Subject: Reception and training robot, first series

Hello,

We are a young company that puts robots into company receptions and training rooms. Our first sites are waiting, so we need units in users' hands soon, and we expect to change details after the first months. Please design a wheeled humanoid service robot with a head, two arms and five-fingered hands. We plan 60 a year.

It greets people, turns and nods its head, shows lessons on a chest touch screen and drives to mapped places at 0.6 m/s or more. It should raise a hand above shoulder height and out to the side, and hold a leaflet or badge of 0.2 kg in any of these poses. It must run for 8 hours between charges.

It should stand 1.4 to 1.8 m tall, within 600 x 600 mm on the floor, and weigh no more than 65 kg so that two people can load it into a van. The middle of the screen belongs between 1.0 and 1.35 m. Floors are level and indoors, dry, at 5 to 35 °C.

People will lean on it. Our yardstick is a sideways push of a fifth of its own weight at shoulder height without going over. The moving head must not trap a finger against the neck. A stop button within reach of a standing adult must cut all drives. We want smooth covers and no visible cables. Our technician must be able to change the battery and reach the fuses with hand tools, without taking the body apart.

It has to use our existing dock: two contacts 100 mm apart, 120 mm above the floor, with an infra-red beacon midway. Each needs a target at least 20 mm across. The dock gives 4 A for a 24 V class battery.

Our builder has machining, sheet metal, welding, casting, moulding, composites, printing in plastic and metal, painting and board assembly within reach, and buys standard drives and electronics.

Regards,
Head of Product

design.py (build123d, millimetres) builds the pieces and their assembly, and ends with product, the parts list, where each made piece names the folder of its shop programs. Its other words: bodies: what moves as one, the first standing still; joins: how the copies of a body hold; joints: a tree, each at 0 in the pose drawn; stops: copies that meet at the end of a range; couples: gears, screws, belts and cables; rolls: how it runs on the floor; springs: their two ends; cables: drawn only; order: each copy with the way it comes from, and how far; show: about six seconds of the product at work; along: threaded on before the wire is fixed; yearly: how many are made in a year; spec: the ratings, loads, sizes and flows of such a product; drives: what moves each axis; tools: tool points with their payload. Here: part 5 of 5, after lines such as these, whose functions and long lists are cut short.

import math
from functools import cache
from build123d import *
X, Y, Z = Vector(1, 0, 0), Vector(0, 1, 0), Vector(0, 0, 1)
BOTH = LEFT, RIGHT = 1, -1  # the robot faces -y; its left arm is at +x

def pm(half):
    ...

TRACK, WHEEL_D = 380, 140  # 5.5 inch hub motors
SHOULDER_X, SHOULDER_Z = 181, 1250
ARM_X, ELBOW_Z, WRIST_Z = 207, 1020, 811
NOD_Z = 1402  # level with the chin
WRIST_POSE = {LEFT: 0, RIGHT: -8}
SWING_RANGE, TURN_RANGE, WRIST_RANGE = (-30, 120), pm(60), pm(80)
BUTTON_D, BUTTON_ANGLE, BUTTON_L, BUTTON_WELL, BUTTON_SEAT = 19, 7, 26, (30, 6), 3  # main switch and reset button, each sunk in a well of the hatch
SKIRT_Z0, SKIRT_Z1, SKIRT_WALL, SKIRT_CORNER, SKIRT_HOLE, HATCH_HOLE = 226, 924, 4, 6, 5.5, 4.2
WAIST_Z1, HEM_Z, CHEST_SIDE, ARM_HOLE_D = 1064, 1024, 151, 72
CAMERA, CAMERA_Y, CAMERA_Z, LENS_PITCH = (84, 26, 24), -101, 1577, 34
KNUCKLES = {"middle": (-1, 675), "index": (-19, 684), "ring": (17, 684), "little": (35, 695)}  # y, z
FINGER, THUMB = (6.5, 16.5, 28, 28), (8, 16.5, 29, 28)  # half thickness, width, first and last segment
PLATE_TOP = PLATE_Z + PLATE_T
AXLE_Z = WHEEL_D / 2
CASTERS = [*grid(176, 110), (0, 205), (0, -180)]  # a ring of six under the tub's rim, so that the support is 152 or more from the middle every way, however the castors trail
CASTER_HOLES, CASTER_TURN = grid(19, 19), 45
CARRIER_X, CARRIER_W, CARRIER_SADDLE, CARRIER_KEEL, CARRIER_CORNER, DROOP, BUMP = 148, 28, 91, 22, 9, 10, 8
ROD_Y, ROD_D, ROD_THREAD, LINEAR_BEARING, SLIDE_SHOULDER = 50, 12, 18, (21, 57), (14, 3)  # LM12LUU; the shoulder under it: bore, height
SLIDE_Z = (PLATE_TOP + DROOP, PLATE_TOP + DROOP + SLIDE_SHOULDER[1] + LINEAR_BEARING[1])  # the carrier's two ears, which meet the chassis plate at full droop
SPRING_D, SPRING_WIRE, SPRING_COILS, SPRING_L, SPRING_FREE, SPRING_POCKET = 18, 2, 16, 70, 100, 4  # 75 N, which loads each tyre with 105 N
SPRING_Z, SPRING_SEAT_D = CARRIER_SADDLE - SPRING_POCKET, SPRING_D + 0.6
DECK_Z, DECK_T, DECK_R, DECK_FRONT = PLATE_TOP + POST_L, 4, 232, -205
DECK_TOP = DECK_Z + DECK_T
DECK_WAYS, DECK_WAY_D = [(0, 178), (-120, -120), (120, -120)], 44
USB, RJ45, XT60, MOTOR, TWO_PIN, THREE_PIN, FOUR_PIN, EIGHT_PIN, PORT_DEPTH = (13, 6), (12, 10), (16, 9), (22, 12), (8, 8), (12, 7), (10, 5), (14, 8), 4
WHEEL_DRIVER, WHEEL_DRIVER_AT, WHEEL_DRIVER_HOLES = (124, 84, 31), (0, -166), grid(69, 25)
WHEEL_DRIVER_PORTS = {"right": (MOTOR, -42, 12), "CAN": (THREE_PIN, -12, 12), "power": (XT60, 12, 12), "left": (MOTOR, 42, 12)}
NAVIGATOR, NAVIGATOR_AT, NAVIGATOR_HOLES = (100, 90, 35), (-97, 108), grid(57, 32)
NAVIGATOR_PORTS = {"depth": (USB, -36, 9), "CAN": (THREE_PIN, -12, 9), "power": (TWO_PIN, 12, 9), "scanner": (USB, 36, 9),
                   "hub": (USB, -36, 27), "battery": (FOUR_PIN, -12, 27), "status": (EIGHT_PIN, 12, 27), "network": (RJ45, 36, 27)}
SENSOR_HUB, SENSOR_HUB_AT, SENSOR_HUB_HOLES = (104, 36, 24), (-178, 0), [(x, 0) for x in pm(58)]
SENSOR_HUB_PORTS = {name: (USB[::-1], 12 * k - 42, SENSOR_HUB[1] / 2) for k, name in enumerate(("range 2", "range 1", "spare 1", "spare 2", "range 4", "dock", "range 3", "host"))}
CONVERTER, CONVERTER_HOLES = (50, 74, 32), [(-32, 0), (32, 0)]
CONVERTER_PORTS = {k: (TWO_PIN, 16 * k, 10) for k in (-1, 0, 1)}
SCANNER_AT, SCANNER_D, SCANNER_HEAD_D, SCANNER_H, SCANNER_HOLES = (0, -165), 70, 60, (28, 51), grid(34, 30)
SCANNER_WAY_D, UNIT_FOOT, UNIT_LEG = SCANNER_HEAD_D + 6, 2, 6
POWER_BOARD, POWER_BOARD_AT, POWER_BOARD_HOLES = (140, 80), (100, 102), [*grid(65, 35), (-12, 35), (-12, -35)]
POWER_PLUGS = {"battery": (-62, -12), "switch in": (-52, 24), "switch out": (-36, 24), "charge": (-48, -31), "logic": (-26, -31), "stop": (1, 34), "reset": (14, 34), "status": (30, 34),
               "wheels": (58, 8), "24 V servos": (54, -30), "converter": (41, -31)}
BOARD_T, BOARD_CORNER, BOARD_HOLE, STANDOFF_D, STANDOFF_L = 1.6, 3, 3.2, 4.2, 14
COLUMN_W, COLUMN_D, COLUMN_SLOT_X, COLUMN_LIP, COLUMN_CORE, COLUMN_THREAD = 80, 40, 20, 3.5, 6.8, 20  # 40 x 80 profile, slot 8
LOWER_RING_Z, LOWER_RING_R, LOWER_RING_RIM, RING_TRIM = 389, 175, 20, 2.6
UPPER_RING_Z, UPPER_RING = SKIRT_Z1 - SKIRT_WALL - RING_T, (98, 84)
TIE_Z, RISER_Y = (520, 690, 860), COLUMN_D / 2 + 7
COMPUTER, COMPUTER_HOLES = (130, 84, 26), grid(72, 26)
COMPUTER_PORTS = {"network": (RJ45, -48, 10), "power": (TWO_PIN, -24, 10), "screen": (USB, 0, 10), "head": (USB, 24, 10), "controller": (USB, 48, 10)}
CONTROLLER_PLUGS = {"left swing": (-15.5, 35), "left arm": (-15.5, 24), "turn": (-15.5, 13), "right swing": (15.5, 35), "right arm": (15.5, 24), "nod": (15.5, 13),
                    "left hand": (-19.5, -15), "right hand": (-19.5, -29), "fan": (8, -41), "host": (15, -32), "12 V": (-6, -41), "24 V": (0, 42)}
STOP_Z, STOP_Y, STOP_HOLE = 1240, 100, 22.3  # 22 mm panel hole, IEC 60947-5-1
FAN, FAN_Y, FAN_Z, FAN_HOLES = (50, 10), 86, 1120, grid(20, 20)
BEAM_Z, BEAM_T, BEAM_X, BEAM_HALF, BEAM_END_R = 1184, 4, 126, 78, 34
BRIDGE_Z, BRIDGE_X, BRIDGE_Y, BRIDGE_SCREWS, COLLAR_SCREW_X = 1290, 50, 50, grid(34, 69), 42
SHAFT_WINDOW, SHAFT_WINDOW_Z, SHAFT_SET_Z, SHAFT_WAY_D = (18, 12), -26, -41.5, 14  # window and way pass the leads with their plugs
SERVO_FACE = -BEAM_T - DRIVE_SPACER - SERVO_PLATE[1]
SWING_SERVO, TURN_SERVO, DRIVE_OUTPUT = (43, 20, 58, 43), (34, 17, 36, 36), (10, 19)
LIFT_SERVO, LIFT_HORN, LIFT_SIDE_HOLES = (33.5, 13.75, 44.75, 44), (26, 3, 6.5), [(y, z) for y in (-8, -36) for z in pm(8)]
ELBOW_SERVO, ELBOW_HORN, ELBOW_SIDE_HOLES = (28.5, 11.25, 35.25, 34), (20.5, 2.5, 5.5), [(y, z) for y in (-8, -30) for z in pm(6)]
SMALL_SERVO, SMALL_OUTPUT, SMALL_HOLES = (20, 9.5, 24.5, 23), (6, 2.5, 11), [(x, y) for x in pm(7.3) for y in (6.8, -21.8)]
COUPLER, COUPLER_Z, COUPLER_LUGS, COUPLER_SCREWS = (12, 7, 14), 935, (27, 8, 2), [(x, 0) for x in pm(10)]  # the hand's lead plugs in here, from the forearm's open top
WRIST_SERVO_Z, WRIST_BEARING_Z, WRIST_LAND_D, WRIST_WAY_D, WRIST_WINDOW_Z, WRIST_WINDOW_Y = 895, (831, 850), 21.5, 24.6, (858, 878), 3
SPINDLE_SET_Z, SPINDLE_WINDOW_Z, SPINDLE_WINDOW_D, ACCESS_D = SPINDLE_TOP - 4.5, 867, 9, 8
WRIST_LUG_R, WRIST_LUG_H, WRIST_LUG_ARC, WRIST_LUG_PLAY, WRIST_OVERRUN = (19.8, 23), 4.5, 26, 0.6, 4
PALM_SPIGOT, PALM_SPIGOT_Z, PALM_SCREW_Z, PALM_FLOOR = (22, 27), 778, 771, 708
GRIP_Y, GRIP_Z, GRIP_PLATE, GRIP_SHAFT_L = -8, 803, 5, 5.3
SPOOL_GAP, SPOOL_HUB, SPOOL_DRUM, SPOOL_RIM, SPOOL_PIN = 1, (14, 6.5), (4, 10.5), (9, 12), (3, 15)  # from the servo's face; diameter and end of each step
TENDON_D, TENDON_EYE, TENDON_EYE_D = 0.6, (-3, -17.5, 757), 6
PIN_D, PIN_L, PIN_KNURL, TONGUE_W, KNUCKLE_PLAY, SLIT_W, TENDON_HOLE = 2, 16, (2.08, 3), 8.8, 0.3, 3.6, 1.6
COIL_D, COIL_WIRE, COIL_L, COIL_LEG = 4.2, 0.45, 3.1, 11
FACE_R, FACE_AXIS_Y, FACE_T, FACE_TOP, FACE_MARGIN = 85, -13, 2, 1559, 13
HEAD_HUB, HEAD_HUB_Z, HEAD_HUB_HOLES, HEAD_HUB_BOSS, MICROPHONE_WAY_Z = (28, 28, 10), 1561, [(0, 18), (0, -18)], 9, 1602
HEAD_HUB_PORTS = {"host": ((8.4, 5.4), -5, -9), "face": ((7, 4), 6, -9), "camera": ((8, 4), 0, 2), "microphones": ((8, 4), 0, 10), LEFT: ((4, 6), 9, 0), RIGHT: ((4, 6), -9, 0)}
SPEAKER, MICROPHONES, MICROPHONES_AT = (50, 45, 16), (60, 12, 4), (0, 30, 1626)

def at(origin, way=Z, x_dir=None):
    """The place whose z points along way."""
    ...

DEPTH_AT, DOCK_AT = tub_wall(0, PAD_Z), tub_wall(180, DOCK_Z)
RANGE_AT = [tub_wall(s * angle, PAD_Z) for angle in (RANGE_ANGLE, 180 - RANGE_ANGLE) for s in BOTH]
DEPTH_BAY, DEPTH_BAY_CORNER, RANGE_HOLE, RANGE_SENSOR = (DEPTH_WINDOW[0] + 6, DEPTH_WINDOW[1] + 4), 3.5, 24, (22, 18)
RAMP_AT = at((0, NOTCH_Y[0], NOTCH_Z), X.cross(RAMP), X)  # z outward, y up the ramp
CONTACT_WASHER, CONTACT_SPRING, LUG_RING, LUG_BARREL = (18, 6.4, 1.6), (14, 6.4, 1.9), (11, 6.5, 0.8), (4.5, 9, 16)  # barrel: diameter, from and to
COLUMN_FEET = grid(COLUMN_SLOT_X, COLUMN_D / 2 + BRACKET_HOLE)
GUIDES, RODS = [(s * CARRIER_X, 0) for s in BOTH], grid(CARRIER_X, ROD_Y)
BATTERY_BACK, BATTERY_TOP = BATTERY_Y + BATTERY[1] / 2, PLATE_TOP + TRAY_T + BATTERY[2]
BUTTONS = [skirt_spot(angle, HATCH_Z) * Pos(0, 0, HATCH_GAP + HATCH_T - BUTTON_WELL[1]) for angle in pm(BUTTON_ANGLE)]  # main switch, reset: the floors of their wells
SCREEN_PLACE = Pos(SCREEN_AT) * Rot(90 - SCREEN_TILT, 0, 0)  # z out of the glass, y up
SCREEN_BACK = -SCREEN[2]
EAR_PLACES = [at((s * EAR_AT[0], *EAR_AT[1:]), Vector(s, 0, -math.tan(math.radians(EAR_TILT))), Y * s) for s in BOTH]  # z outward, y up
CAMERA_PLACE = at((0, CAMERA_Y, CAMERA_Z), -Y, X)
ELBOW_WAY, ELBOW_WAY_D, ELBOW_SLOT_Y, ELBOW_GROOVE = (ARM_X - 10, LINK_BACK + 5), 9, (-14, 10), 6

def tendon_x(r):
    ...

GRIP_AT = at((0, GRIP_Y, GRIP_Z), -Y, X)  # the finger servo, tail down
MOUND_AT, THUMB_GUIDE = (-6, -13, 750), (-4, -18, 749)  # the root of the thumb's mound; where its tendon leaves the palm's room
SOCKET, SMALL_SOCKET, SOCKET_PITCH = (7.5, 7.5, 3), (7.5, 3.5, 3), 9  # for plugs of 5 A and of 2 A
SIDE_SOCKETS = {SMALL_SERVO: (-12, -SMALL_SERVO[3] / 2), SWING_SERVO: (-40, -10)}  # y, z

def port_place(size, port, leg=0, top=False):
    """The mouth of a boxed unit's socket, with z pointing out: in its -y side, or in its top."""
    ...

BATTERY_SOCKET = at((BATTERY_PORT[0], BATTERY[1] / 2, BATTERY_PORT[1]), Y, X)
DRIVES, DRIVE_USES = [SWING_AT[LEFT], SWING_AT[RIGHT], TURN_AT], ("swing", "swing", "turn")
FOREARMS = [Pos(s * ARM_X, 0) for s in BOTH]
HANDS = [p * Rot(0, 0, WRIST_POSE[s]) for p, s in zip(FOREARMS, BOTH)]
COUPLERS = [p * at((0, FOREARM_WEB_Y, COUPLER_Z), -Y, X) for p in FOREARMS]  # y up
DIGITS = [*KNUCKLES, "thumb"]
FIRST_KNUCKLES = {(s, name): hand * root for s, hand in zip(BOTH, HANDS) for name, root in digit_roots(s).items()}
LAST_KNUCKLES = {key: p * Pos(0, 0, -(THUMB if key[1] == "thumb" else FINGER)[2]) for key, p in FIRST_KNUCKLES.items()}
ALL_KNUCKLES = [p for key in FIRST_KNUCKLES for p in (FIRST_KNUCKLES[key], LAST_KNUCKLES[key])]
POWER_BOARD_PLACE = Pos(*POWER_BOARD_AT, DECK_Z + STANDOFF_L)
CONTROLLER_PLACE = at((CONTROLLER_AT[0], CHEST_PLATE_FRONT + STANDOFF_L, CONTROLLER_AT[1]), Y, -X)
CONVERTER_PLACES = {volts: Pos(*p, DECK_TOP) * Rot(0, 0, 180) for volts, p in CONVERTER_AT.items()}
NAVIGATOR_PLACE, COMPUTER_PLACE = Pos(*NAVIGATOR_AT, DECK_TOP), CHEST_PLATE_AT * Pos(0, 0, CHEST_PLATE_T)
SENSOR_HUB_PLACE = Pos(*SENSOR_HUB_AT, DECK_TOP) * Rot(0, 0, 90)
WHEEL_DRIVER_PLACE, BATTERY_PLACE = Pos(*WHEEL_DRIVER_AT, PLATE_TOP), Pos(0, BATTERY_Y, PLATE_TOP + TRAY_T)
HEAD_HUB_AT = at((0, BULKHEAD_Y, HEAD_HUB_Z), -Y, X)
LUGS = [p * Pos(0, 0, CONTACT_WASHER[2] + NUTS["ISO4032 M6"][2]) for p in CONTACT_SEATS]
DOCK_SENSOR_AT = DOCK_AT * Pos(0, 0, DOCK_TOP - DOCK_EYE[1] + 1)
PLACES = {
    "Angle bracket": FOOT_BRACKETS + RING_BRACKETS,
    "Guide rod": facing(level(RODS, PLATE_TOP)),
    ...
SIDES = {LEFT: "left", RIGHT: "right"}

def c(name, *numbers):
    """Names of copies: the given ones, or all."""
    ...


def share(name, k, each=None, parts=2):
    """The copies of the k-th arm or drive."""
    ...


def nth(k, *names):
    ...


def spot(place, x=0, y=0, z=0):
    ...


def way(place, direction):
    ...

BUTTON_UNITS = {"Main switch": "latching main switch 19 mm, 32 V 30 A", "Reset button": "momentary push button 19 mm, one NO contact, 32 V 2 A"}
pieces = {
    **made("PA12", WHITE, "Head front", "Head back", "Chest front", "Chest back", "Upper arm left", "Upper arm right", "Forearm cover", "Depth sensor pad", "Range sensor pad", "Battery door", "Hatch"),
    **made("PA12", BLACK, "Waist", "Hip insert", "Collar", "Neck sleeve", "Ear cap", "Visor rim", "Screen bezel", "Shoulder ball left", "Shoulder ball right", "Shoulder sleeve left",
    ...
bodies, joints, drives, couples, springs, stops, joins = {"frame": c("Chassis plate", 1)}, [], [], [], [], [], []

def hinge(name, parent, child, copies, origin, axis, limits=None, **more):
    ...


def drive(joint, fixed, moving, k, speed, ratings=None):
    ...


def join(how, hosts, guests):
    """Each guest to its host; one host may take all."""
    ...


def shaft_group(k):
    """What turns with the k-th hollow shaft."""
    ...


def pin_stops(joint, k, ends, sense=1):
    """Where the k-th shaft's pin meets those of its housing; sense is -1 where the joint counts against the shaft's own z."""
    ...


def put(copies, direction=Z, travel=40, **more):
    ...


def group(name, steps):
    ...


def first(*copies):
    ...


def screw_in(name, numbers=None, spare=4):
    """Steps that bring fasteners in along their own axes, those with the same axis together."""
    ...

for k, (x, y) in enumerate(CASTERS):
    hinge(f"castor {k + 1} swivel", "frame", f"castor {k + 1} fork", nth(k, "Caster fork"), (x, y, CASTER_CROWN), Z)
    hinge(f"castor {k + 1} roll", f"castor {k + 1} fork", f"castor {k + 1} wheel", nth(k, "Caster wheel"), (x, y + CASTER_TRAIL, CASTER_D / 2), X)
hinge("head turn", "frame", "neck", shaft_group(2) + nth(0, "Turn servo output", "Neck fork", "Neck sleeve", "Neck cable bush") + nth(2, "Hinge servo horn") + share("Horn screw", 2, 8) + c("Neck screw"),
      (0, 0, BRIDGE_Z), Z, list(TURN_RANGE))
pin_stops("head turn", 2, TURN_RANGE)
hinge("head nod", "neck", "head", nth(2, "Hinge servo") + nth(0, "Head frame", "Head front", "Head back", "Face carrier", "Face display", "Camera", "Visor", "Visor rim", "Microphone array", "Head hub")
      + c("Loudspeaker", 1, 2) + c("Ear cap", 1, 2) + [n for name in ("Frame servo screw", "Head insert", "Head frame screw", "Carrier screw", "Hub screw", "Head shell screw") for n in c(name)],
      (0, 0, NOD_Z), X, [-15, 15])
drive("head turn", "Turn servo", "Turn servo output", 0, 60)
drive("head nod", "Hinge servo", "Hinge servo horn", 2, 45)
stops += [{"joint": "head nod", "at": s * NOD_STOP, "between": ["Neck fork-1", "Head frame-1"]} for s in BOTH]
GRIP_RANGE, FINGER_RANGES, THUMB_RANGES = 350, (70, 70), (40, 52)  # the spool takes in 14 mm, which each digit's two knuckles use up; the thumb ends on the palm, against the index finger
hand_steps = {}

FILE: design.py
for k, (s, side) in enumerate(SIDES.items()):
    bodies[f"{side} carrier"] = nth(k, "Wheel carrier", "Axle clamp", "Hub motor stator") + share("Linear bearing", k) + share("Axle screw", k)
    joints.append({"name": f"{side} suspension", "type": "slide", "on": "frame", "moves": f"{side} carrier", "at": [s * CARRIER_X, ROD_Y, sum(SLIDE_Z) / 2], "axis": list(Z), "range": [-DROOP, BUMP]})
    hinge(f"{side} wheel", f"{side} carrier", f"{side} tyre", nth(k, "Hub motor tyre"), (s * TRACK / 2, 0, AXLE_Z), X)
    drive(f"{side} wheel", "Hub motor stator", "Hub motor tyre", k, 570, (5, 12))
    springs.append({"copy": f"Wheel spring-{k + 1}", "from": ["frame", [*GUIDES[k], SPRING_Z + SPRING_L]], "to": [f"{side} carrier", [*GUIDES[k], SPRING_Z]]})
    stops += [{"joint": f"{side} suspension", "at": -DROOP, "between": [f"Wheel carrier-{k + 1}", "Chassis plate-1"]},
              {"joint": f"{side} suspension", "at": BUMP, "between": nth(k, "Wheel carrier", "Spring guide")}]

    hinge(f"{side} shoulder swing", "frame", f"{side} shoulder", shaft_group(k) + nth(k, "Swing servo output", "Shoulder fork", "Fork cable bush", "Lift servo horn") + [f"Shoulder ball {side}-1"]
          + share("Lift horn screw", k) + share("Shoulder cap screw", k), (s * BEAM_X, 0, SHOULDER_Z), -X, list(SWING_RANGE))
    pin_stops(f"{side} shoulder swing", k, SWING_RANGE, -s)
    hinge(f"{side} shoulder lift", f"{side} shoulder", f"{side} upper arm", nth(k, "Lift servo", "Upper link", "Hinge servo")
          + [f"{name} {side}-1" for name in ("Shoulder sleeve", "Upper arm", "Elbow cover")]
          + [n for name in ("Lift servo screw", "Elbow servo screw", "Upper cover screw") for n in share(name, k)], (s * SHOULDER_X, 0, SHOULDER_Z), Y * -s, [0, 60])
    hinge(f"{side} elbow", f"{side} upper arm", f"{side} forearm",
          nth(k, "Hinge servo horn", "Forearm link", "Elbow yoke", "Forearm cover", "Cuff", "Cuff screw", "Wrist servo", "Wrist housing", "Hand lead coupler")
          + share("Wrist bearing outer ring", k, 2) + share("Horn screw", k, 8) + share("Elbow cap", k, 2)
          + [n for name in ("Lower cover screw", "Wrist housing screw", "Wrist servo screw", "Coupler screw") for n in share(name, k)],
          (s * ARM_X, 0, ELBOW_Z), -X, [0, 90])
    hinge(f"{side} wrist", f"{side} forearm", f"{side} hand",
          nth(k, "Wrist servo output", "Wrist spindle", "Wrist spacer", "Spindle cable sleeve", "Wrist circlip", "Spindle set screw", "Wrist ball", "Palm screw", "Finger servo")
          + share("Wrist bearing inner ring", k, 2) + [f"Palm {side}-1"] + [n for name in ("Wrist screw", "Palm insert", "Finger servo screw") for n in share(name, k)],
          (s * ARM_X, 0, WRIST_BEARING_Z[0]), Z, [end - WRIST_POSE[s] for end in WRIST_RANGE])
    stops += [{"joint": f"{side} wrist", "at": end + past - WRIST_POSE[s], "between": nth(k, "Wrist ball", "Cuff")} for end, past in zip(WRIST_RANGE, pm(WRIST_OVERRUN))]
    hinge(f"{side} grip", f"{side} hand", f"{side} spool", nth(k, "Finger servo output", "Spool", "Spool set screw"), spot(HANDS[k] * GRIP_AT), way(HANDS[k], Y * s), [0, GRIP_RANGE])
    drive(f"{side} shoulder swing", "Swing servo", "Swing servo output", k, 60)
    drive(f"{side} shoulder lift", "Lift servo", "Lift servo horn", k, 60)
    drive(f"{side} elbow", "Hinge servo", "Hinge servo horn", k, 90)
    drive(f"{side} wrist", "Wrist servo", "Wrist servo output", k, 90)  # the controller lifts a hanging arm by 1 degree before it turns the wrist, so that the thumb clears the skirt
    drive(f"{side} grip", "Finger servo", "Finger servo output", k, 240)

    hand_steps[s] = []
    for i, digit in enumerate(DIGITS):
        segments = nth(k, "Thumb segment", "Thumb tip") if digit == "thumb" else nth(4 * k + i, "Finger segment", "Finger tip")
        parent, steps = f"{side} hand", []
        for j, (part, segment) in enumerate(zip(("root", "tip"), segments)):
            n = 10 * k + 2 * i + j
            place, name, (pin, coil) = ALL_KNUCKLES[n], f"{side} {digit} {part}", nth(n, "Knuckle pin", "Knuckle spring")
            limit = (THUMB_RANGES if digit == "thumb" else FINGER_RANGES)[j]
            hinge(f"{name} knuckle", parent, name, [segment, pin], spot(place), way(place, Y), [0, limit])
            bodies[parent].append(coil)
            couples.append({"follows": f"{name} knuckle", "drive": f"{side} grip", "ratio": limit / GRIP_RANGE, "cable": True})  # a digit's knuckles share one tendon as the load lets them
            springs.append({"copy": coil, "from": [parent, spot(place, COIL_D / 2, 1, COIL_LEG)], "to": [name, spot(place, COIL_D / 2, -1, -COIL_LEG)]})
            joins.append([pin, segment, "press"])
            down, aside = way(place, -Z), way(place, Y * s) if digit == "thumb" else way(HANDS[k], Y if digit in ("ring", "little") else -Y)
            steps.append([put(coil, down, 20), put(segment if j else f"@{side} {digit}", down, 22), put(pin, aside, 22)])
            parent = name
        pad_copy = f"Fingertip pad-{5 * k + i + 1}"
        bodies[parent].append(pad_copy)
        joins.append([pad_copy, segments[1], "glue"])
        hand_steps[s] += [group(f"{side} {digit}", [first(segments[0]), *steps[1], put(pad_copy, way(PLACES["Fingertip pad"][5 * k + i], Z), 5)]), *steps[0]]

join("glue", c("Wheel carrier", 1, 2), c("Linear bearing"))  # these and the ball bearings' outer rings slide into their seats with retaining compound
join("glue", c("Bearing housing", 1, 2, 3), c("Shaft bearing outer ring", *range(1, 7)))
join("press", c("Hollow shaft", 1, 2, 3), c("Shaft bearing inner ring", *range(1, 7)))
join("snap", c("Hollow shaft", 1, 2, 3), c("Shaft circlip", 1, 2, 3))
join("press", c("Hollow shaft", 1, 2, 3), c("Shaft stop pin"))
join("press", c("Bearing housing", 1, 2, 3), c("Housing stop pin"))
join("glue", c("Wrist housing", 1, 2), c("Wrist bearing outer ring", 1, 2, 3, 4))
join("press", c("Wrist spindle", 1, 2), c("Wrist bearing inner ring", 1, 2, 3, 4))
join("snap", c("Wrist spindle", 1, 2), c("Wrist circlip", 1, 2))
POWER_STANDOFFS, CONTROLLER_STANDOFFS = c("Board standoff")[:len(POWER_BOARD_HOLES)], c("Board standoff")[len(POWER_BOARD_HOLES):]
join("press", ["Deck-1"], POWER_STANDOFFS)
join("press", ["Chest plate-1"], CONTROLLER_STANDOFFS)
join("press", c("Shoulder fork", 1, 2), c("Fork cable bush"))  # cable bushes spring into their holes behind small barbs
join("press", ["Shoulder beam-1"], c("Large cable bush"))
join("press", ["Deck-1"], c("Deck cable bush"))
join("press", ["Hollow shaft-3"], ["Neck cable bush-1"])
join("press", c("Hollow shaft", 1, 2, 3), c("Window liner"))
join("press", c("Wrist spindle", 1, 2), c("Spindle cable sleeve"))
join("tie", ["Column-1"], c("Cable tie"))
join("press", ["Chest front-1"], c("Chest insert"))  # all inserts are knurled and melted in
join("press", ["Head front-1"], c("Head insert"))
join("press", ["Skirt-1"], c("Hatch insert"))
join("press", ["Palm left-1", "Palm right-1"], c("Palm insert"))
join("snap", c("Elbow yoke", 1, 2), c("Elbow cap", 1, 2, 3, 4))
join("snap", ["Head front-1"], c("Ear cap", 1, 2))
join("glue", ["Tub-1"], ["Depth sensor pad-1", *c("Range sensor pad", 1, 2, 3, 4)])
join("glue", ["Depth sensor pad-1", *c("Range sensor pad", 1, 2, 3, 4), "Battery door-1"], ["Depth sensor-1", *c("Range sensor", 1, 2, 3, 4), "Dock sensor-1"])
join("glue", ["Battery strap-1", "Battery clamp-1"], c("Clamp pad", 1, 2))
join("glue", ["Band-1"], ["Band inlay-1"])
join("glue", ["Lower ring-1"], ["Ring trim-1"])
join("glue", ["Touch screen-1"], ["Screen bezel-1"])
join("glue", ["Face carrier-1"], ["Face display-1", "Camera-1"])
join("glue", ["Visor-1"], ["Visor rim-1"])
join("glue", ["Head front-1"], ["Visor-1", "Microphone array-1", *c("Loudspeaker", 1, 2)])  # double-sided tape, which peels off for service


def drive_steps(k, servo, number):
    """A bearing cartridge and its servo go onto their wall. Each bearing is driven onto the shaft by a tube on its inner ring."""
    out = Vector(way(DRIVES[k], Z))
    rings = [nth(2 * k + i, "Shaft bearing outer ring", "Shaft bearing inner ring") for i in (0, 1)]
    housing = group(f"housing {k + 1}", [first(*nth(k, "Bearing housing")), put(share("Housing stop pin", k, 2), out, 15)])
    return [group(f"cartridge {k + 1}", [first(*nth(k, "Hollow shaft")), put(nth(k, "Shaft stop pin"), way(PLACES["Shaft stop pin"][k], Z), 15),
                                        put(rings[1], -out, 65), put(nth(k, "Shaft spacer"), -out, 60), housing, put(f"@housing {k + 1}", -out, 70),
                                        put(rings[0], -out, 45), put(nth(k, "Shaft circlip"), -out, 40), put(nth(k, "Window liner"), way(DRIVES[k], Y), 8)]),
            group(f"drive servo {k + 1}", [first(*nth(number, servo, f"{servo} output")), put(nth(k, "Servo plate"), out, 25), *screw_in("Servo face screw", share("Servo face screw", k, 4)),
                                          put(share("Drive spacer", k, 4), out, 10)]),
            put(f"@cartridge {k + 1}", out, 55), put(f"@drive servo {k + 1}", -out, 16),
            *screw_in("Housing screw", share("Housing screw", k, 4)), *screw_in("Shaft set screw", nth(k, "Shaft set screw"))]


def arm_steps(k, s):
    side, out, screws = SIDES[s], X * s, lambda name, each=None: screw_in(name, share(name, k, each))
    covers, lower = share("Upper cover screw", k), share("Lower cover screw", k)
    fore = way(HANDS[k], -Y)
    hand = group(f"{side} hand", [
        first(f"Palm {side}-1"), *screws("Palm insert"),
        group(f"{side} finger servo", [first(*nth(k, "Finger servo", "Finger servo output")), put(nth(k, "Spool"), fore, 8), *screws("Spool set screw")]),
        put(f"@{side} finger servo", Z, 45), *screws("Finger servo screw"), *hand_steps[s]])
    rings = [nth(2 * k + i, "Wrist bearing outer ring", "Wrist bearing inner ring") for i in (0, 1)]
    wrist = group(f"{side} wrist", [
        first(*nth(k, "Wrist spindle")), put(rings[0], Z, 65), put(nth(k, "Wrist spacer"), Z, 60), put(nth(k, "Wrist housing"), Z, 68), put(rings[1], Z, 46),
        put(nth(k, "Wrist circlip"), Z, 42), put(nth(k, "Spindle cable sleeve"), fore, 20)])
    forearm = group(f"{side} forearm", [
        first(*nth(k, "Forearm link")), wrist, put(f"@{side} wrist", -Z, 10), *screws("Wrist housing screw"), put(nth(k, "Wrist servo", "Wrist servo output"), Z, 160),
        *screws("Wrist servo screw"), *screws("Spindle set screw"), put(nth(k, "Hand lead coupler"), -Y, 30), *screws("Coupler screw"),
        put(nth(k, "Forearm cover"), -Z, 150), *screw_in("Lower cover screw", lower[1:]), put(nth(k, "Cuff"), -Z, 20), *screws("Cuff screw"),
        put(nth(k, "Wrist ball"), -Z, 10), *screws("Wrist screw"), hand, put(f"@{side} hand", -Z, 55), *screws("Palm screw"),
        put(nth(k, "Elbow yoke"), Z, 70), *screw_in("Lower cover screw", lower[:1])])  # the hand's lead, which hangs from the elbow, is passed through the yoke and plugged in first
    upper = group(f"{side} upper link", [
        first(*nth(k, "Upper link")), put(nth(k, "Lift servo", "Lift servo horn"), -out, 10), *screws("Lift servo screw"),
        put(nth(k, "Hinge servo", "Hinge servo horn"), -Z, 40), *screws("Elbow servo screw")])
    caps = share("Elbow cap", k, 2)
    return [put(nth(k, "Shoulder fork"), out, 10), *screws("Fork screw", 4), put(nth(k, "Fork cable bush"), out, 10), upper, put(f"@{side} upper link", out, 40), *screws("Lift horn screw"),
            put(f"Shoulder ball {side}-1", Z, 70), *screws("Shoulder cap screw"), put(f"Shoulder sleeve {side}-1", -Z, 260), put(f"Upper arm {side}-1", -Z, 195),
            put(f"Elbow cover {side}-1", -Z, 80), *screw_in("Upper cover screw", covers), forearm, put(f"@{side} forearm", -Z, 70), *screw_in("Horn screw", share("Horn screw", k, 8), 24),
            put(caps[0], X, 12), put(caps[1], -X, 12)]


def slot_nuts(*numbers):
    return put(c("Slot nut", *numbers), Z, round(BEAM_Z - PLACES["Slot nut"][numbers[0] - 1].position.Z) + 15)


def ring_steps(name, k, z):
    numbers = (5 + 2 * k, 6 + 2 * k)
    return [slot_nuts(*numbers), *[put(c("Angle bracket", numbers[i]), X * s, 10) for i, s in enumerate(BOTH)], *screw_in("Slot screw", c("Slot screw", *numbers)),
            put(name, Z, BEAM_Z - z + 10), *screw_in("Ring bolt", share("Ring bolt", k)), *screw_in("Ring nut", share("Ring nut", k))]


def clamp_steps(name, pad, screw, direction, travel):
    return [group(name.lower(), [first(f"{name}-1"), put(c("Clamp pad", pad), -Z, 10)]), put(f"@{name.lower()}", direction, travel), *screw_in(screw)]


def tub_fitting(name, place, steps):
    return [group(name, steps), put(f"@{name}", way(place, Z), 40)]


OVER_WHEEL = c("Caster screw")[::len(CASTER_HOLES)]  # the castor is swivelled aside for the driver
order = [
    first("Chassis plate-1"),
    *[put(nth(k, "Caster plate", "Caster fork", "Caster wheel"), -Z, 10) for k in range(len(CASTERS))],
    *screw_in("Caster screw", [n for n in c("Caster screw") if n not in OVER_WHEEL]), {"put": OVER_WHEEL, "path": [[0, 0, -10.5], [0, 30, 0], [0, 0, -40]]},
    put(c("Post"), Z, 10), *screw_in("Post foot screw"), put(c("Guide rod"), Z, 10), *screw_in("Rod foot screw"),
    *[step for k, (s, side) in enumerate(SIDES.items()) for step in (
        group(f"{side} carrier", [first(*nth(k, "Wheel carrier")), put(share("Linear bearing", k), Z, 60), put(nth(k, "Hub motor stator", "Hub motor tyre"), X * s, 32),
                                  put(nth(k, "Axle clamp"), -Z, 15), *screw_in("Axle screw", share("Axle screw", k))]),
        put(f"@{side} carrier", Z, 180))],
    put(c("Wheel spring", 1, 2), Z, 10),
    put("Battery tray-1", Z, 120), *clamp_steps("Battery clamp", 2, "Clamp screw", Z, 120), put(c("Door post"), Z, 10), *screw_in("Door post screw"),
    put("Wheel driver-1"), *screw_in("Driver screw"),
    put(c("Tub spacer"), -Z, 12), put("Tub-1", -Z, 180), *screw_in("Tub screw"),
    *tub_fitting("depth sensor", DEPTH_AT, [first("Depth sensor pad-1"), put("Depth sensor-1", way(DEPTH_AT, -Z), 10)]),
    *[step for k, p in enumerate(RANGE_AT) for step in tub_fitting(f"range sensor {k + 1}", p, [first(*nth(k, "Range sensor pad")), put(nth(k, "Range sensor"), way(p, -Z), 10)])],
    group("deck", [first("Deck-1"), put(POWER_STANDOFFS, -Z, 16), put(c("Deck cable bush"), Z, 10), put("Laser scanner-1", -Z, 55), *screw_in("Scanner screw"),
                   put(c("Spring guide", 1, 2), -Z, 10), *screw_in("Guide screw"),
                   put("Column-1", Z, 10), *screw_in("Column screw", share("Column screw", 0)), slot_nuts(1, 2, 3, 4), put(c("Angle bracket", 1, 2, 3, 4), Z, 10),
                   *screw_in("Slot screw", c("Slot screw", 1, 2, 3, 4)), *screw_in("Foot bolt"), *screw_in("Foot nut")]),
    put("@deck", Z, 100), *screw_in("Post head screw"), *screw_in("Rod head screw"),
    put(nth(0, "Power board", "Servo converter", "Logic converter", "Navigation computer", "Sensor hub"), Z, 20), *screw_in("Board screw", c("Board screw")[:len(POWER_STANDOFFS)]),
    *screw_in("Converter screw"), *screw_in("Sensor hub screw"), *screw_in("Computer screw", share("Computer screw", 0)),
    put(c("Band spacer"), Z, 10), put("Band-1", Z, 1020), *screw_in("Band screw"), put("Band inlay-1", way(RAMP_AT, Z), 12),
    *ring_steps("Lower ring-1", 0, LOWER_RING_Z), put("Ring trim-1", Z, 10, in_place="wound"), *ring_steps("Upper ring-1", 1, UPPER_RING_Z),
    put(c("Cable tie"), Z, 10, in_place="tied"), put("Skirt-1", Z, 970), *screw_in("Hatch insert"), put("Hip insert-1", -Y, 90), put("Waist-1", Z, 270), *screw_in("Waist screw", spare=WAIST_Z1 - SKIRT_Z1),
    group("chest plate", [first("Chest plate-1"), put(CONTROLLER_STANDOFFS, -Y, 16), put("Body controller-1", Y, 10), *screw_in("Board screw", c("Board screw")[len(POWER_STANDOFFS):])]),
    slot_nuts(9, 10), put("@chest plate", -Y, 30), *screw_in("Slot screw", c("Slot screw", 9, 10)), put("Interface computer-1", -Y, 10), *screw_in("Computer screw", share("Computer screw", 1)),
    group("shoulders", [first("Shoulder beam-1"), put(c("Large cable bush"), Z, 10),
                        *[step for k, s in enumerate(BOTH) for step in drive_steps(k, "Swing servo", k) + arm_steps(k, s)]]),
    put("@shoulders", Z, 30), *screw_in("Column screw", share("Column screw", 1)),
    group("neck", [first("Neck bridge-1"), *drive_steps(2, "Turn servo", 0)]), put("@neck", Z, 110), *screw_in("Bridge screw"),
    put("Collar-1", Z, 30), *screw_in("Collar screw"), put("Neck fork-1", Z, 40), *screw_in("Fork screw", share("Fork screw", 2, 4)), put("Neck cable bush-1", Z, 10),
    group("nod servo", [first(*nth(2, "Hinge servo", "Hinge servo horn")), put("Head frame-1", Y, 10), *screw_in("Frame servo screw")]),
    put("@nod servo", Z, 60), *screw_in("Horn screw", share("Horn screw", 2, 8)), put("Neck sleeve-1", Z, 240), *screw_in("Neck screw"),
    group("chest front", [first("Chest front-1"), *screw_in("Chest insert"), group("screen", [first("Touch screen-1"), put("Screen bezel-1", way(SCREEN_PLACE, Z), 15)]),
                          put("@screen", way(SCREEN_PLACE, Z), 10), *screw_in("Screen screw")]),
    put("@chest front", -Y, 130), *screw_in("Chest front screw"),
    group("chest back", [first("Chest back-1"), put("Stop button-1", Y, 45), put("Stop button nut-1", -Y, 40), put("Fan-1", -Y, 10), *screw_in("Fan screw")]),
    put("@chest back", Y, 130), *screw_in("Chest back screw"),
    group("head", [first("Head front-1"), *screw_in("Head insert"), {"put": ["Microphone array-1"], "path": [[0, 0, -20], [0, 50, 0]]}, put("Head hub-1", -Y, 135), *screw_in("Hub screw"),
                   group("face", [first("Face carrier-1"), put(["Face display-1", "Camera-1"], -Y, 40)]), put("@face", -Y, 130), *screw_in("Carrier screw"), put("Visor-1", -Y, 70), put("Visor rim-1", -Y, 70),
                   *[put(nth(k, name), way(p, Z), 35) for k, p in enumerate(EAR_PLACES) for name in ("Loudspeaker", "Ear cap")]]),
    put("@head", Z, 150), *screw_in("Head frame screw"), put("Head back-1", Y, 30), *screw_in("Head shell screw"),
    put("Battery-1", Y, 360), *clamp_steps("Battery strap", 1, "Strap screw", Y, 150),
    *tub_fitting("battery door", DOCK_AT, [first("Battery door-1"), put(c("Charge contact", 1, 2), Y, 40), put(c("Contact washer", 1, 2), -Y, 20), *screw_in("Contact nut"),
                                           put(c("Charge lug", 1, 2), -Y, 15), put(c("Lug spring washer", 1, 2), -Y, 15), *screw_in("Lug nut"), put("Dock sensor-1", -Y, 20)]),
    *screw_in("Door screw"),
    group("hatch", [first("Hatch-1"), *[step for name, p in zip(BUTTON_UNITS, BUTTONS) for step in (put(f"{name}-1", way(p, Z), 35), put(f"{name} nut-1", way(p, -Z), 25))]]),
    put("@hatch", Y, 45), *screw_in("Hatch screw"),
]

# ---------------------------------------------------------------- cables
# Rails
#   25.6 V, 30 A    battery (its own protection) > power board, fuse F1 30 A > main switch > all that follows. Dock contacts, 4 A > fuse F3 7.5 A and a diode > between F1 and the switch:
#                   the battery charges with the robot off, and nothing runs from the dock then.
#   25.6 V, 26 A    drive rail, behind relays K1 and K2 in series, each with its coil in one contact of the stop button; the computers stay on. K1 holds itself, and only the reset button
#                   closes it again. The navigation computer reads stop button, dock and both relays. If the rail is dead, so that K2 hasn't stuck, it starts the precharge: a transistor
#                   fills the rail through 10 ohms and a PTC fuse, and the board turns it off again after 0.6 s. The computer closes K2 only if the rail has come up by then.
#                   The computer's two outputs switch a supply that the status plug brings from fuse F6 0.5 A.
#   25.6 V, 13 A    drive rail > wheel driver. F1 is its fuse, so it has two wires of 4 mm2, like the battery.
#   25.6 V, 11 A    drive rail > fuse F5 15 A > body controller, 1.5 mm2. Each of its six ports has a 3 A electronic fuse, which the main switch resets, and a lead of 2 x 0.34 mm2 and a twisted pair.
#   12 V, 5 A       drive rail > fuse F4 3 A > servo converter > body controller, 0.75 mm2. Each hand's port has a 1.5 A electronic fuse of the same kind and four wires of 0.14 mm2; the fan has one of 0.5 A.
#   5 V, 10 A       fuse F2 5 A > logic converter > both computers, which feed their sensors, screen and head by USB.
# Loads
#   hub motors, 15 A peak a phase, 6.6 A each from the rail     wheel driver, one lead each: three phases of 1 mm2, Hall sensors and encoder; CAN to the navigation computer
#   swing servos, 24 V, 2 A peak each                            body controller, swing ports, RS-485
#   lift and elbow servos, 24 V, 1.5 and 1 A peak                body controller, arm ports, through the hollow shaft and from servo to servo
#   wrist and finger servos, 12 V, 0.6 A peak each               body controller, hand ports, a lead of their own through shaft and elbow to the forearm's coupler, then four wires on
#   turn and nod servos, 24 V, 1 A peak each                     body controller, neck ports. Every servo holds its own driver and encoder; none has a brake
#   fan, 12 V                                                    body controller, switched output
#   scanner and depth sensor                                     navigation computer, a USB port each
#   four range sensors and dock sensor, 0.4 A with their hub     sensor hub, a port each; the hub on the navigation computer's third port
#   battery's gauge: charge left, current, cell voltages         navigation computer, RS-485; it sends the robot to its dock at 20%, and away when full
#   screen, body controller, head hub (3 A port)                 interface computer; the hub serves camera, face, microphones and loudspeakers
# A TVS array on the body controller clamps the servos' bus between its eight ports and the transceiver, and two resistors bias the bus while it is idle.
# A plug fits only sockets of its own voltage and fuse. Those that are threaded through a joint: 7 x 7 on the 24 V servos, 7 x 3.2 on the small ones, 8 x 5 on the head hub;
# the split bushes go in after them. Leads are drawn without their plugs, and without the slack that they have at door, hatch, shoulders and neck
cables = []


def cable(d, finish, **runs):
    """A cable along corners, given body by body (_ for a space in its name); each corner is rounded to four diameters, or less where its neighbours need it."""
    owners, corners = zip(*[(name.replace("_", " "), Vector(p)) for name, points in runs.items() for p in points])
    legs = [b - a for a, b in zip(corners, corners[1:])]
    ways = [leg.normalized() for leg in legs]
    turns = [0, *[math.radians(u.get_angle(v)) for u, v in zip(ways, ways[1:])], 0]
    room = [(leg.length - 0.1) / (math.tan(a / 2) + math.tan(b / 2) + 1e-9) for leg, a, b in zip(legs, turns, turns[1:])]
    through = [(owners[0], corners[0], ways[0])]
    for k, (u, v) in enumerate(zip(ways, ways[1:]), 1):
        if turns[k] < 1e-3:
            through.append((owners[k], corners[k], u))
            continue
        r, steps, inward = min(4 * d, room[k - 1], room[k]), math.ceil(turns[k] / 0.8), (v - u * u.dot(v)).normalized()
        start = corners[k] - u * r * math.tan(turns[k] / 2)
        for t in [turns[k] * i / steps for i in range(steps + 1)]:
            through.append((owners[k], start + u * r * math.sin(t) + inward * r * (1 - math.cos(t)), u * math.cos(t) + inward * math.sin(t)))
    through.append((owners[-1], corners[-1], ways[-1]))
    through = [a for a, b in zip(through, through[1:]) if (a[1] - b[1]).length > 0.3] + through[-1:]
    cables.append({"d": d, "finish": finish, "through": [[owner, [round(v, 2) for v in p], [round(v, 4) for v in t]] for owner, p, t in through]})


def wires(d, step, finishes, **runs):
    """Single wires side by side."""
    for k, finish in enumerate(finishes):
        shift = Vector(step) * (k - (len(finishes) - 1) / 2)
        cable(d, finish, **{name: [Vector(p) + shift for p in points] for name, points in runs.items()})


def lead(place, x, y, z, length):
    """A socket on a place, and the corner straight out from it."""
    return [spot(place, x, y, z), spot(place, x, y, z + length)]


def unit_lead(place, size, port, length, leg=0, top=False):
    """The same for a socket of a boxed unit."""
    return lead(place * port_place(size, port, leg, top), 0, 0, -PORT_DEPTH, length + PORT_DEPTH)


def power(plug, z, aside=0):
    x, y = POWER_PLUGS[plug]
    return lead(POWER_BOARD_PLACE, x, y + aside, BOARD_T, z - POWER_BOARD_PLACE.position.Z - BOARD_T)


def controller(plug, y, aside=0):
    return lead(CONTROLLER_PLACE * Pos(aside, 0), *CONTROLLER_PLUGS[plug], BOARD_T, y - CONTROLLER_PLACE.position.Y - BOARD_T)


def converter(volts, port, length):
    return unit_lead(CONVERTER_PLACES[volts], CONVERTER, CONVERTER_PORTS[port], length)


def navigator(port, z):
    return unit_lead(NAVIGATOR_PLACE, NAVIGATOR, NAVIGATOR_PORTS[port], z - DECK_TOP - UNIT_LEG - NAVIGATOR[2], UNIT_LEG, top=True)


def sensor_hub(port, z):
    return unit_lead(SENSOR_HUB_PLACE, SENSOR_HUB, SENSOR_HUB_PORTS[port], z - DECK_TOP - SENSOR_HUB[2], top=True)


def computer(port, length):
    return unit_lead(COMPUTER_PLACE, COMPUTER, COMPUTER_PORTS[port], length, UNIT_LEG)


def wheel_driver(port, z, aside=0):
    return unit_lead(WHEEL_DRIVER_PLACE * Pos(aside, 0), WHEEL_DRIVER, WHEEL_DRIVER_PORTS[port], z - PLATE_TOP - WHEEL_DRIVER[2], top=True)


def head_hub(port, length):
    return lead(HEAD_HUB_AT, *HEAD_HUB_PORTS[port][1:], HEAD_HUB[2] - PORT_DEPTH, length + PORT_DEPTH)


def button(k, aside, length):
    return lead(BUTTONS[k], aside, 0, -BUTTON_L, -length)


def riser(x, side, z0=LOWER_RING_Z - 25, z1=SKIRT_Z1 + 30):
    """Up the column's back (1) or front (-1), through both rings."""
    return [(x, side * RISER_Y, z) for z in (z0, z1)]


def back(points):
    return points[::-1]


RED, DARK, GREY, YELLOW = "red rubber", "black rubber", "grey rubber", "yellow rubber"
BUS_D, HAND_D, HUB_LEAD_D = 3.6, 2.8, 7
cable(4.5, RED, frame=[(-45, BATTERY_BACK, 142), (-45, 183, 142), (4, 183, 142), (4, 183, 226), (4, 110, 246), *back(power("battery", 246, 3.6))])
cable(4.5, DARK, frame=[(45, BATTERY_BACK, 142), (45, 172, 142), (11, 172, 142), (11, 172, 218), (11, 100, 238), *back(power("battery", 238, -3.6))])
for plug, aside in zip(("switch in", "switch out"), pm(4)):
    cable(4.5, RED, frame=[*power(plug, 270), *back(button(0, aside, 25))])
wires(1.8, (2.5, 0, 0), (YELLOW, YELLOW), frame=[*power("reset", 256), *back(button(1, 0, 14))])
cable(4, GREY, frame=[*power("status", 264), (100, 58, 304), (-50, 58, 304), *back(navigator("status", 290))])
cable(3, GREY, frame=[*lead(BATTERY_PLACE * BATTERY_SOCKET, 0, 0, -PORT_DEPTH, 41), (13, 182, 152), (13, 182, 268), (-30, 120, 268), *back(navigator("battery", 268))])
cable(2.6, "green rubber", frame=[(36, BATTERY_BACK, 152), (36, 165, 152), (-2, 165, 152), (-2, 165, 215),  # bonds the frame to the battery's minus
                                  (-COLUMN_SLOT_X, COLUMN_FEET[0][1], 215), (-COLUMN_SLOT_X, COLUMN_FEET[0][1], DECK_Z + 20)])
for s, lug, finish in zip(BOTH, LUGS, (RED, DARK)):
    x, barrel = 2 * s - 10, lead(lug * at((0, LUG_BARREL[2], LUG_RING[2]), Y), 0, 0, 0, 16 + 2 * s)
    cable(2.6, finish, frame=[*barrel, (x, 208, barrel[1][2]), (x, 186, barrel[1][2]), (x, 186, 260 + 2 * s), *back(power("charge", 260 + 2 * s, 2.5 * s))])
for s, finish in zip(BOTH, (RED, DARK)):
    aside, rise, corners = 3.6 * s, 2.5 * s, [(172, 70, 238), (150, -20, 244), (142, -50, 195), (*DECK_WAYS[2], 195), (*DECK_WAYS[2], 150), (60, -190, 150)]
    cable(4.5, finish, frame=[*power("wheels", 244 + rise, aside), *[(x - aside, y, z + rise) for x, y, z in corners], *back(wheel_driver("power", 150 + rise, -aside))])
cable(3.5, GREY, frame=[*navigator("CAN", 250), (-135, 30, 250), (-135, -20, 250), (-138, -56, 198), (-112, -112, 194), (-112, -112, 158), (-60, -190, 158), *back(wheel_driver("CAN", 158))])
for s, side in SIDES.items():
    x = s * (CARRIER_X - CARRIER_W / 2)
    cable(HUB_LEAD_D, DARK, **{f"{side}_carrier": [(x, 0, AXLE_Z), (x - s * 27, 0, AXLE_Z)]},
          frame=[(x - s * 15, -42, 102), (x - s * 13, -100, 128), (s * 100, -170, 128), *back(wheel_driver(side, 128))])
cable(4, DARK, frame=[*power("converter", 240), (118, 44, 240), *back(converter(12, -1, 22))])
cable(4, DARK, frame=[*power("logic", 280), (-111, 48, 280), (-111, 35, 230), *back(converter(5, 1, 20))])
cable(4.5, DARK, frame=[*converter(5, 0, 24), (-95, 39, 254), *back(navigator("power", 254))])
cable(3, GREY, frame=[*navigator("hub", 252), *back(sensor_hub("host", 252))])
cable(3, GREY, frame=[*lead(DEPTH_AT, 0, 0, -21, -18), (0, -216, 140), (-60, -210, 140), (-120, -120, 140), (-120, -120, 194), (-141, -70, 192), (-141, 40, 192), (-141, 40, 244), *back(navigator("depth", 244))])
for k, x, y, z in ((0, -126, -126, 146), (1, -131, -120, 130)):  # the front pair of range sensors
    cable(3, GREY, frame=[*lead(RANGE_AT[k], 0, 0, -1 - RANGE_SENSOR[1], -18), (x, y, z), (x, y, 194), (-147 - 5 * k, -64, 194), (-147 - 5 * k, -30 - 12 * k, 244), *back(sensor_hub(f"range {k + 1}", 244))])
for k, (port, place) in enumerate({"range 3": RANGE_AT[2], "dock": DOCK_SENSOR_AT, "range 4": RANGE_AT[3]}.items()):
    x, y, low, high = -5 - 4 * k, DECK_WAYS[0][1] - 2 - 3 * k, 164 - 3 * k, 258 - 5 * k
    round_post = [(-2, 194, low)] if k == 1 else [((1 - k) * 140, 174, 140), ((1 - k) * 70, y, low)]
    cable(3, GREY, frame=[*lead(place, 0, 0, -1 - RANGE_SENSOR[1], -14), *round_post, (x, y, low), (x, y, high), (-150, 124, high), (-195, 55, high), *back(sensor_hub(port, high))])
cable(3, GREY, frame=[(0, SCANNER_AT[1] + SCANNER_D / 2, 191), (0, -105, 191), (-46, -72, 191), (-46, 48, 191), (-46, 48, 248), *back(navigator("scanner", 248))])

cable(4.5, DARK, frame=[*converter(12, 1, 24), (72, 38, 255), *riser(20, 1), (74, 27, 1030), *back(controller("12 V", 27))])
cable(6, DARK, frame=[*power("24 V servos", 280), *riser(30, 1), (66, 56, 1050), *back(controller("24 V", 56))])
wires(1.8, (2.4, 0, 0), (YELLOW, YELLOW, GREY, GREY), frame=[*power("stop", 288), (4, 60, 310), *riser(4, 1, z1=1135), (0, 86, 1168), (0, 86, 1192), (0, 70, 1212), (0, 70, STOP_Z - 11)])
cable(4.5, DARK, frame=[*converter(5, -1, 18), (-72, 33, 245), (-50, -32, 280), *riser(-14, -1), *back(computer("power", 60))])
cable(5, "blue rubber", frame=[*navigator("network", 262), (-58, 30, 262), (-52, -40, 262), *riser(-28, -1), *back(computer("network", 60))])
cable(5, DARK, frame=[*computer("screen", 20), (0, -78, 1062), (0, -78, 1171), *back(lead(SCREEN_PLACE, 0, 0, SCREEN_BACK, -30))])
cable(3, GREY, frame=[*computer("controller", 24), (54, 14, 1058), *back(controller("host", 14))])

for s, finish in zip(BOTH, (RED, DARK)):
    wire_y, wire_z = FAN_Y - FAN[1] / 2, FAN_Z + 4 * s
    cable(1.2, finish, frame=[(FAN[0] / 2, wire_y, wire_z), (45, wire_y, wire_z), *back(controller("fan", 45, -1.25 * s))])

TURN_PLUG_Z, NECK_WAY_Z, NOD_PLUG_Z = BRIDGE_Z + SERVO_FACE - TURN_SERVO[3] / 2, BRIDGE_Z + SHAFT_WINDOW_Z - 2, NOD_Z + ELBOW_SERVO[2] - SOCKET[2]
cable(BUS_D, DARK, frame=[*controller("turn", 50), (77, 49, 1210), (100, 40, 1210), (100, 0, 1210), (88, -66, TURN_PLUG_Z), (SOCKET_PITCH / 2, -66, TURN_PLUG_Z), (SOCKET_PITCH / 2, SOCKET[2] - TURN_SERVO[2], TURN_PLUG_Z)])
cable(BUS_D, DARK, frame=[*controller("nod", 84), (40, 86, 1200), (24, 72, NECK_WAY_Z), (2.2, 48, NECK_WAY_Z)],
      neck=[(2.2, -2, NECK_WAY_Z), (2.2, -2, 1322), (5, -23, 1386)], head=[(4, -26.5, NOD_PLUG_Z + 22), (0, -SOCKET_PITCH / 2, NOD_PLUG_Z + 22), (0, -SOCKET_PITCH / 2, NOD_PLUG_Z)])
cable(4, GREY, frame=[*computer("head", 32), (-30, -58, 1030), (-76, -30, 1030), (-70, 47, 1100), (-70, 47, 1205), (-60, 68, 1236), (-22, 72, NECK_WAY_Z), (-2, 48, NECK_WAY_Z)],
      neck=[(-2, -2, NECK_WAY_Z), (-2, -2, 1322), (-5, -23, 1386)], head=[(-5, -23, 1450), *back(head_hub("host", 26))])
cable(3, GREY, head=[*head_hub("camera", 20), *back(lead(CAMERA_PLACE, 0, 0, -CAMERA[2], -20))])
wires(1.4, (1.5, 0, 0), (RED, YELLOW, DARK), head=[*head_hub("face", 34), (0, -70, FACE_TOP - 45), (0, FACE_AXIS_Y - FACE_R + FACE_T, FACE_TOP - 45)])
wires(1, (1.1, 0, 0), (RED, GREY, YELLOW, DARK), head=[*head_hub("microphones", 12), (0, -12, MICROPHONE_WAY_Z), (0, MICROPHONES_AT[1], MICROPHONE_WAY_Z), (*MICROPHONES_AT[:2], MICROPHONES_AT[2] - MICROPHONES[2])])
for s, place in zip(BOTH, EAR_PLACES):
    wires(1.2, (s * 1.2, 0, 1.2), (RED, DARK), head=[*head_hub(s, 14), (s * 52, -14, HEAD_HUB_Z), *back(lead(place, 0, 0, -SPEAKER[2], -14))])

LIFT_PLUG_Z, ELBOW_PLUG_Z, WRIST_PLUG_Z = SHOULDER_Z - LIFT_SERVO[2] + SOCKET[2], ELBOW_Z + ELBOW_SERVO[2] - SOCKET[2], WRIST_SERVO_Z + SMALL_SERVO[3] / 2
SMALL_PLUG_X, SMALL_PLUG_Y, SWING_WAY_X, TWIN = SMALL_SERVO[0] / 2 - SMALL_SOCKET[2], SIDE_SOCKETS[SMALL_SERVO][0], BEAM_X + SHAFT_WINDOW_Z - 2, SOCKET_PITCH / 2
SWING_PLUG_X, SWING_PLUG_Z = BEAM_X + SERVO_FACE + SIDE_SOCKETS[SWING_SERVO][1], SHOULDER_Z + SIDE_SOCKETS[SWING_SERVO][0]
for k, (s, side) in enumerate(SIDES.items()):
    sided = lambda *points: [(s * x, y, z) for x, y, z in points]
    within = lambda place, *points: [spot(place, *p) for p in points]
    shoulder, upper, forearm, hand = [f"{side}_{link}" for link in ("shoulder", "upper_arm", "forearm", "hand")]
    up_from = lambda plug, x, y, z: [*controller(f"{side} {plug}", y), *([] if s == LEFT else [(-x, y, z)]), (s * x, y, BEAM_Z - 4)]
    cable(BUS_D, DARK, frame=[*up_from("swing", 70, 40, 1159), *sided((70, 41, 1192), (SWING_PLUG_X, 41, SWING_PLUG_Z), (SWING_PLUG_X, SWING_SERVO[0] / 2 - SOCKET[2], SWING_PLUG_Z))])
    cable(BUS_D, DARK, frame=[*up_from("arm", 81, 42, 1148), *sided((81, 42, 1296), (SWING_WAY_X, 1.6, 1296))],
          **{shoulder: sided((SWING_WAY_X, 1.6, SHOULDER_Z - 1.5), (159, 1.6, SHOULDER_Z - 1.5)),
             upper: sided((159, 1.6, 1222), (158.5, 17, 1187), (SHOULDER_X - TWIN, 0, 1184), (SHOULDER_X - TWIN, 0, LIFT_PLUG_Z))})
    cable(BUS_D, DARK, **{upper: sided((SHOULDER_X + TWIN, 0, LIFT_PLUG_Z), (SHOULDER_X + TWIN, 0, 1165), (ARM_X, 0, 1125), (ARM_X, TWIN, 1090), (ARM_X, TWIN, ELBOW_PLUG_Z))})
    inlet, outlet = [lead(COUPLERS[k] * at((0, end * COUPLER[2] / 2, COUPLER[1] / 2), Y * end), 0, 0, -SMALL_SOCKET[2], reach) for end, reach in ((1, 25), (-1, 13))]
    loop = [(0, 0, 972), (-9, -19, 955), (-9, -19, 922), (9, -19, 922), (9, -19, 964)]  # gives the 40 mm that the bending elbow takes, and the reach to plug in with the forearm lowered
    cable(HAND_D, GREY, frame=[*up_from("hand", 77, 36, 1095), *sided((77, 36, 1290), (SWING_WAY_X, -2, 1290))],
          **{shoulder: sided((SWING_WAY_X, -2, SHOULDER_Z - 1.5), (157.5, -2, SHOULDER_Z - 1.5)),
             upper: sided((157.5, -2, 1222), (162, -8, 1170), (185, ELBOW_WAY[1], 1110), (*ELBOW_WAY, 1080), (*ELBOW_WAY, 1010), (ARM_X, 2, 994)),
             forearm: within(FOREARMS[k], *sided(*loop)) + back(inlet)})
    wires(1, (0.6, 0.6, 0.6), (RED, YELLOW, GREY, DARK), **{
        forearm: outlet + within(FOREARMS[k], *sided((-15, 12, WRIST_PLUG_Z), (-15, SMALL_PLUG_Y, WRIST_PLUG_Z), (-SMALL_PLUG_X, SMALL_PLUG_Y, WRIST_PLUG_Z)))})
    finger_plug = (GRIP_Y + SMALL_SERVO[3] / 2, GRIP_Z + SMALL_PLUG_Y)
    wires(1, (0.6, 0.6, 0.6), (RED, YELLOW, GREY, DARK), **{  # the loop in front of the spindle lets the hand turn both ways
        forearm: within(FOREARMS[k], *sided((SMALL_PLUG_X, SMALL_PLUG_Y, WRIST_PLUG_Z), (17, SMALL_PLUG_Y, WRIST_PLUG_Z), (17, -16, 874), (0, -22, 874), (-14, -17, 874), (-14, -17, 864))),
        hand: within(HANDS[k], (0, -22, SPINDLE_WINDOW_Z - 1), (0, 0, SPINDLE_WINDOW_Z), (0, 0, 817), (16, finger_plug[0], 817), (16, *finger_plug), (SMALL_PLUG_X, *finger_plug))})

    # Tendons of pre-stretched polyester braid, which breaks at 180 N: from the spool through the palm's eye and both knuckles to a knot in the fingertip.
    # Each is its own spring of 8 N/mm, so the other digits close on when one is held; the servo stops at its lasting torque, 87 N on all five.
    # At each start it winds in until its current rises, and takes that as open: the turns that it has to spare take up what the tendons have crept.
    for i, digit in enumerate(DIGITS):
        size, lane = THUMB if digit == "thumb" else FINGER, TENDON_EYE[1] + TENDON_D * (0, -1, 1, 2, -2)[i]
        x, r, root, tip = tendon_x(size[0]), (SPOOL_DRUM[0] + TENDON_D) / 2, FIRST_KNUCKLES[s, digit], LAST_KNUCKLES[s, digit]
        guide = THUMB_GUIDE if digit == "thumb" else (x, KNUCKLES[digit][0], PALM_FLOOR + 3)
        before, after = (x, 0, size[0] - 2), (x, 0, -size[0] - KNUCKLE_PLAY)  # where it crosses a knuckle
        cable(TENDON_D, "white plastic", **{f"{side}_spool": within(HANDS[k], *sided((0, lane, GRIP_Z + r), (-0.42 * r, lane, GRIP_Z + r), (-r, lane, GRIP_Z + 0.42 * r))),
                                    hand: within(HANDS[k], *sided((-r, lane, TENDON_EYE[2] - 3.5), guide)) + within(root, before),
                                    f"{side}_{digit}_root": within(root, after) + within(tip, before), f"{side}_{digit}_tip": within(tip, after, (x, 0, -size[0] - 8))})

product = {
    "name": "Wheeled humanoid reception robot",
    "yearly": 60,
    "pieces": pieces,
    "bodies": bodies,
    "joins": joins,
    "joints": joints,
    "stops": stops,
    "couples": couples,
    "springs": springs,
    "drives": drives,
    "tools": [{"on": f"Palm {side}-1", "at": spot(HANDS[k], -s * 20, 5, 700), "payload_kg": 0.2} for k, (s, side) in enumerate(SIDES.items())],
    "rolls": {"along": [0, -1, 0], "wheels": [[f"{side} wheel", f"Hub motor tyre-{k + 1}"] for k, side in enumerate(SIDES.values())]
              + [[f"castor {k + 1} roll", f"Caster wheel-{k + 1}"] for k in range(len(CASTERS))]},
    "cables": cables,
    "order": order,
    "show": [
        {"move": {"roll": 400, "head turn": -35}, "seconds": 1.4},
        {"move": {"right shoulder swing": 95, "right shoulder lift": 25, "right elbow": 70, "right wrist": 70, "head nod": -10}, "seconds": 1.4},
        {"move": {"right shoulder lift": 45, "right elbow": 45, "head turn": 35, "left shoulder swing": 35, "left shoulder lift": 15, "left elbow": 60, "left wrist": 60,
                  "left grip": GRIP_RANGE / 2, "right grip": GRIP_RANGE / 2}, "seconds": 1.2},
        {"move": {"left grip": GRIP_RANGE, "right grip": GRIP_RANGE, "head turn": 0, "head nod": 12}, "seconds": 0.8},
        {"move": {**{f"{side} {axis}": 0 for side in SIDES.values() for axis in ("shoulder swing", "shoulder lift", "elbow", "wrist", "grip")}, "head turn": 0, "head nod": 0}, "seconds": 1.6},
    ],
    "spec": {"size": [510, 510, 1640], "grams": 55000, "volts": 25.6, "watts": 55, "run_hours": 8},
}
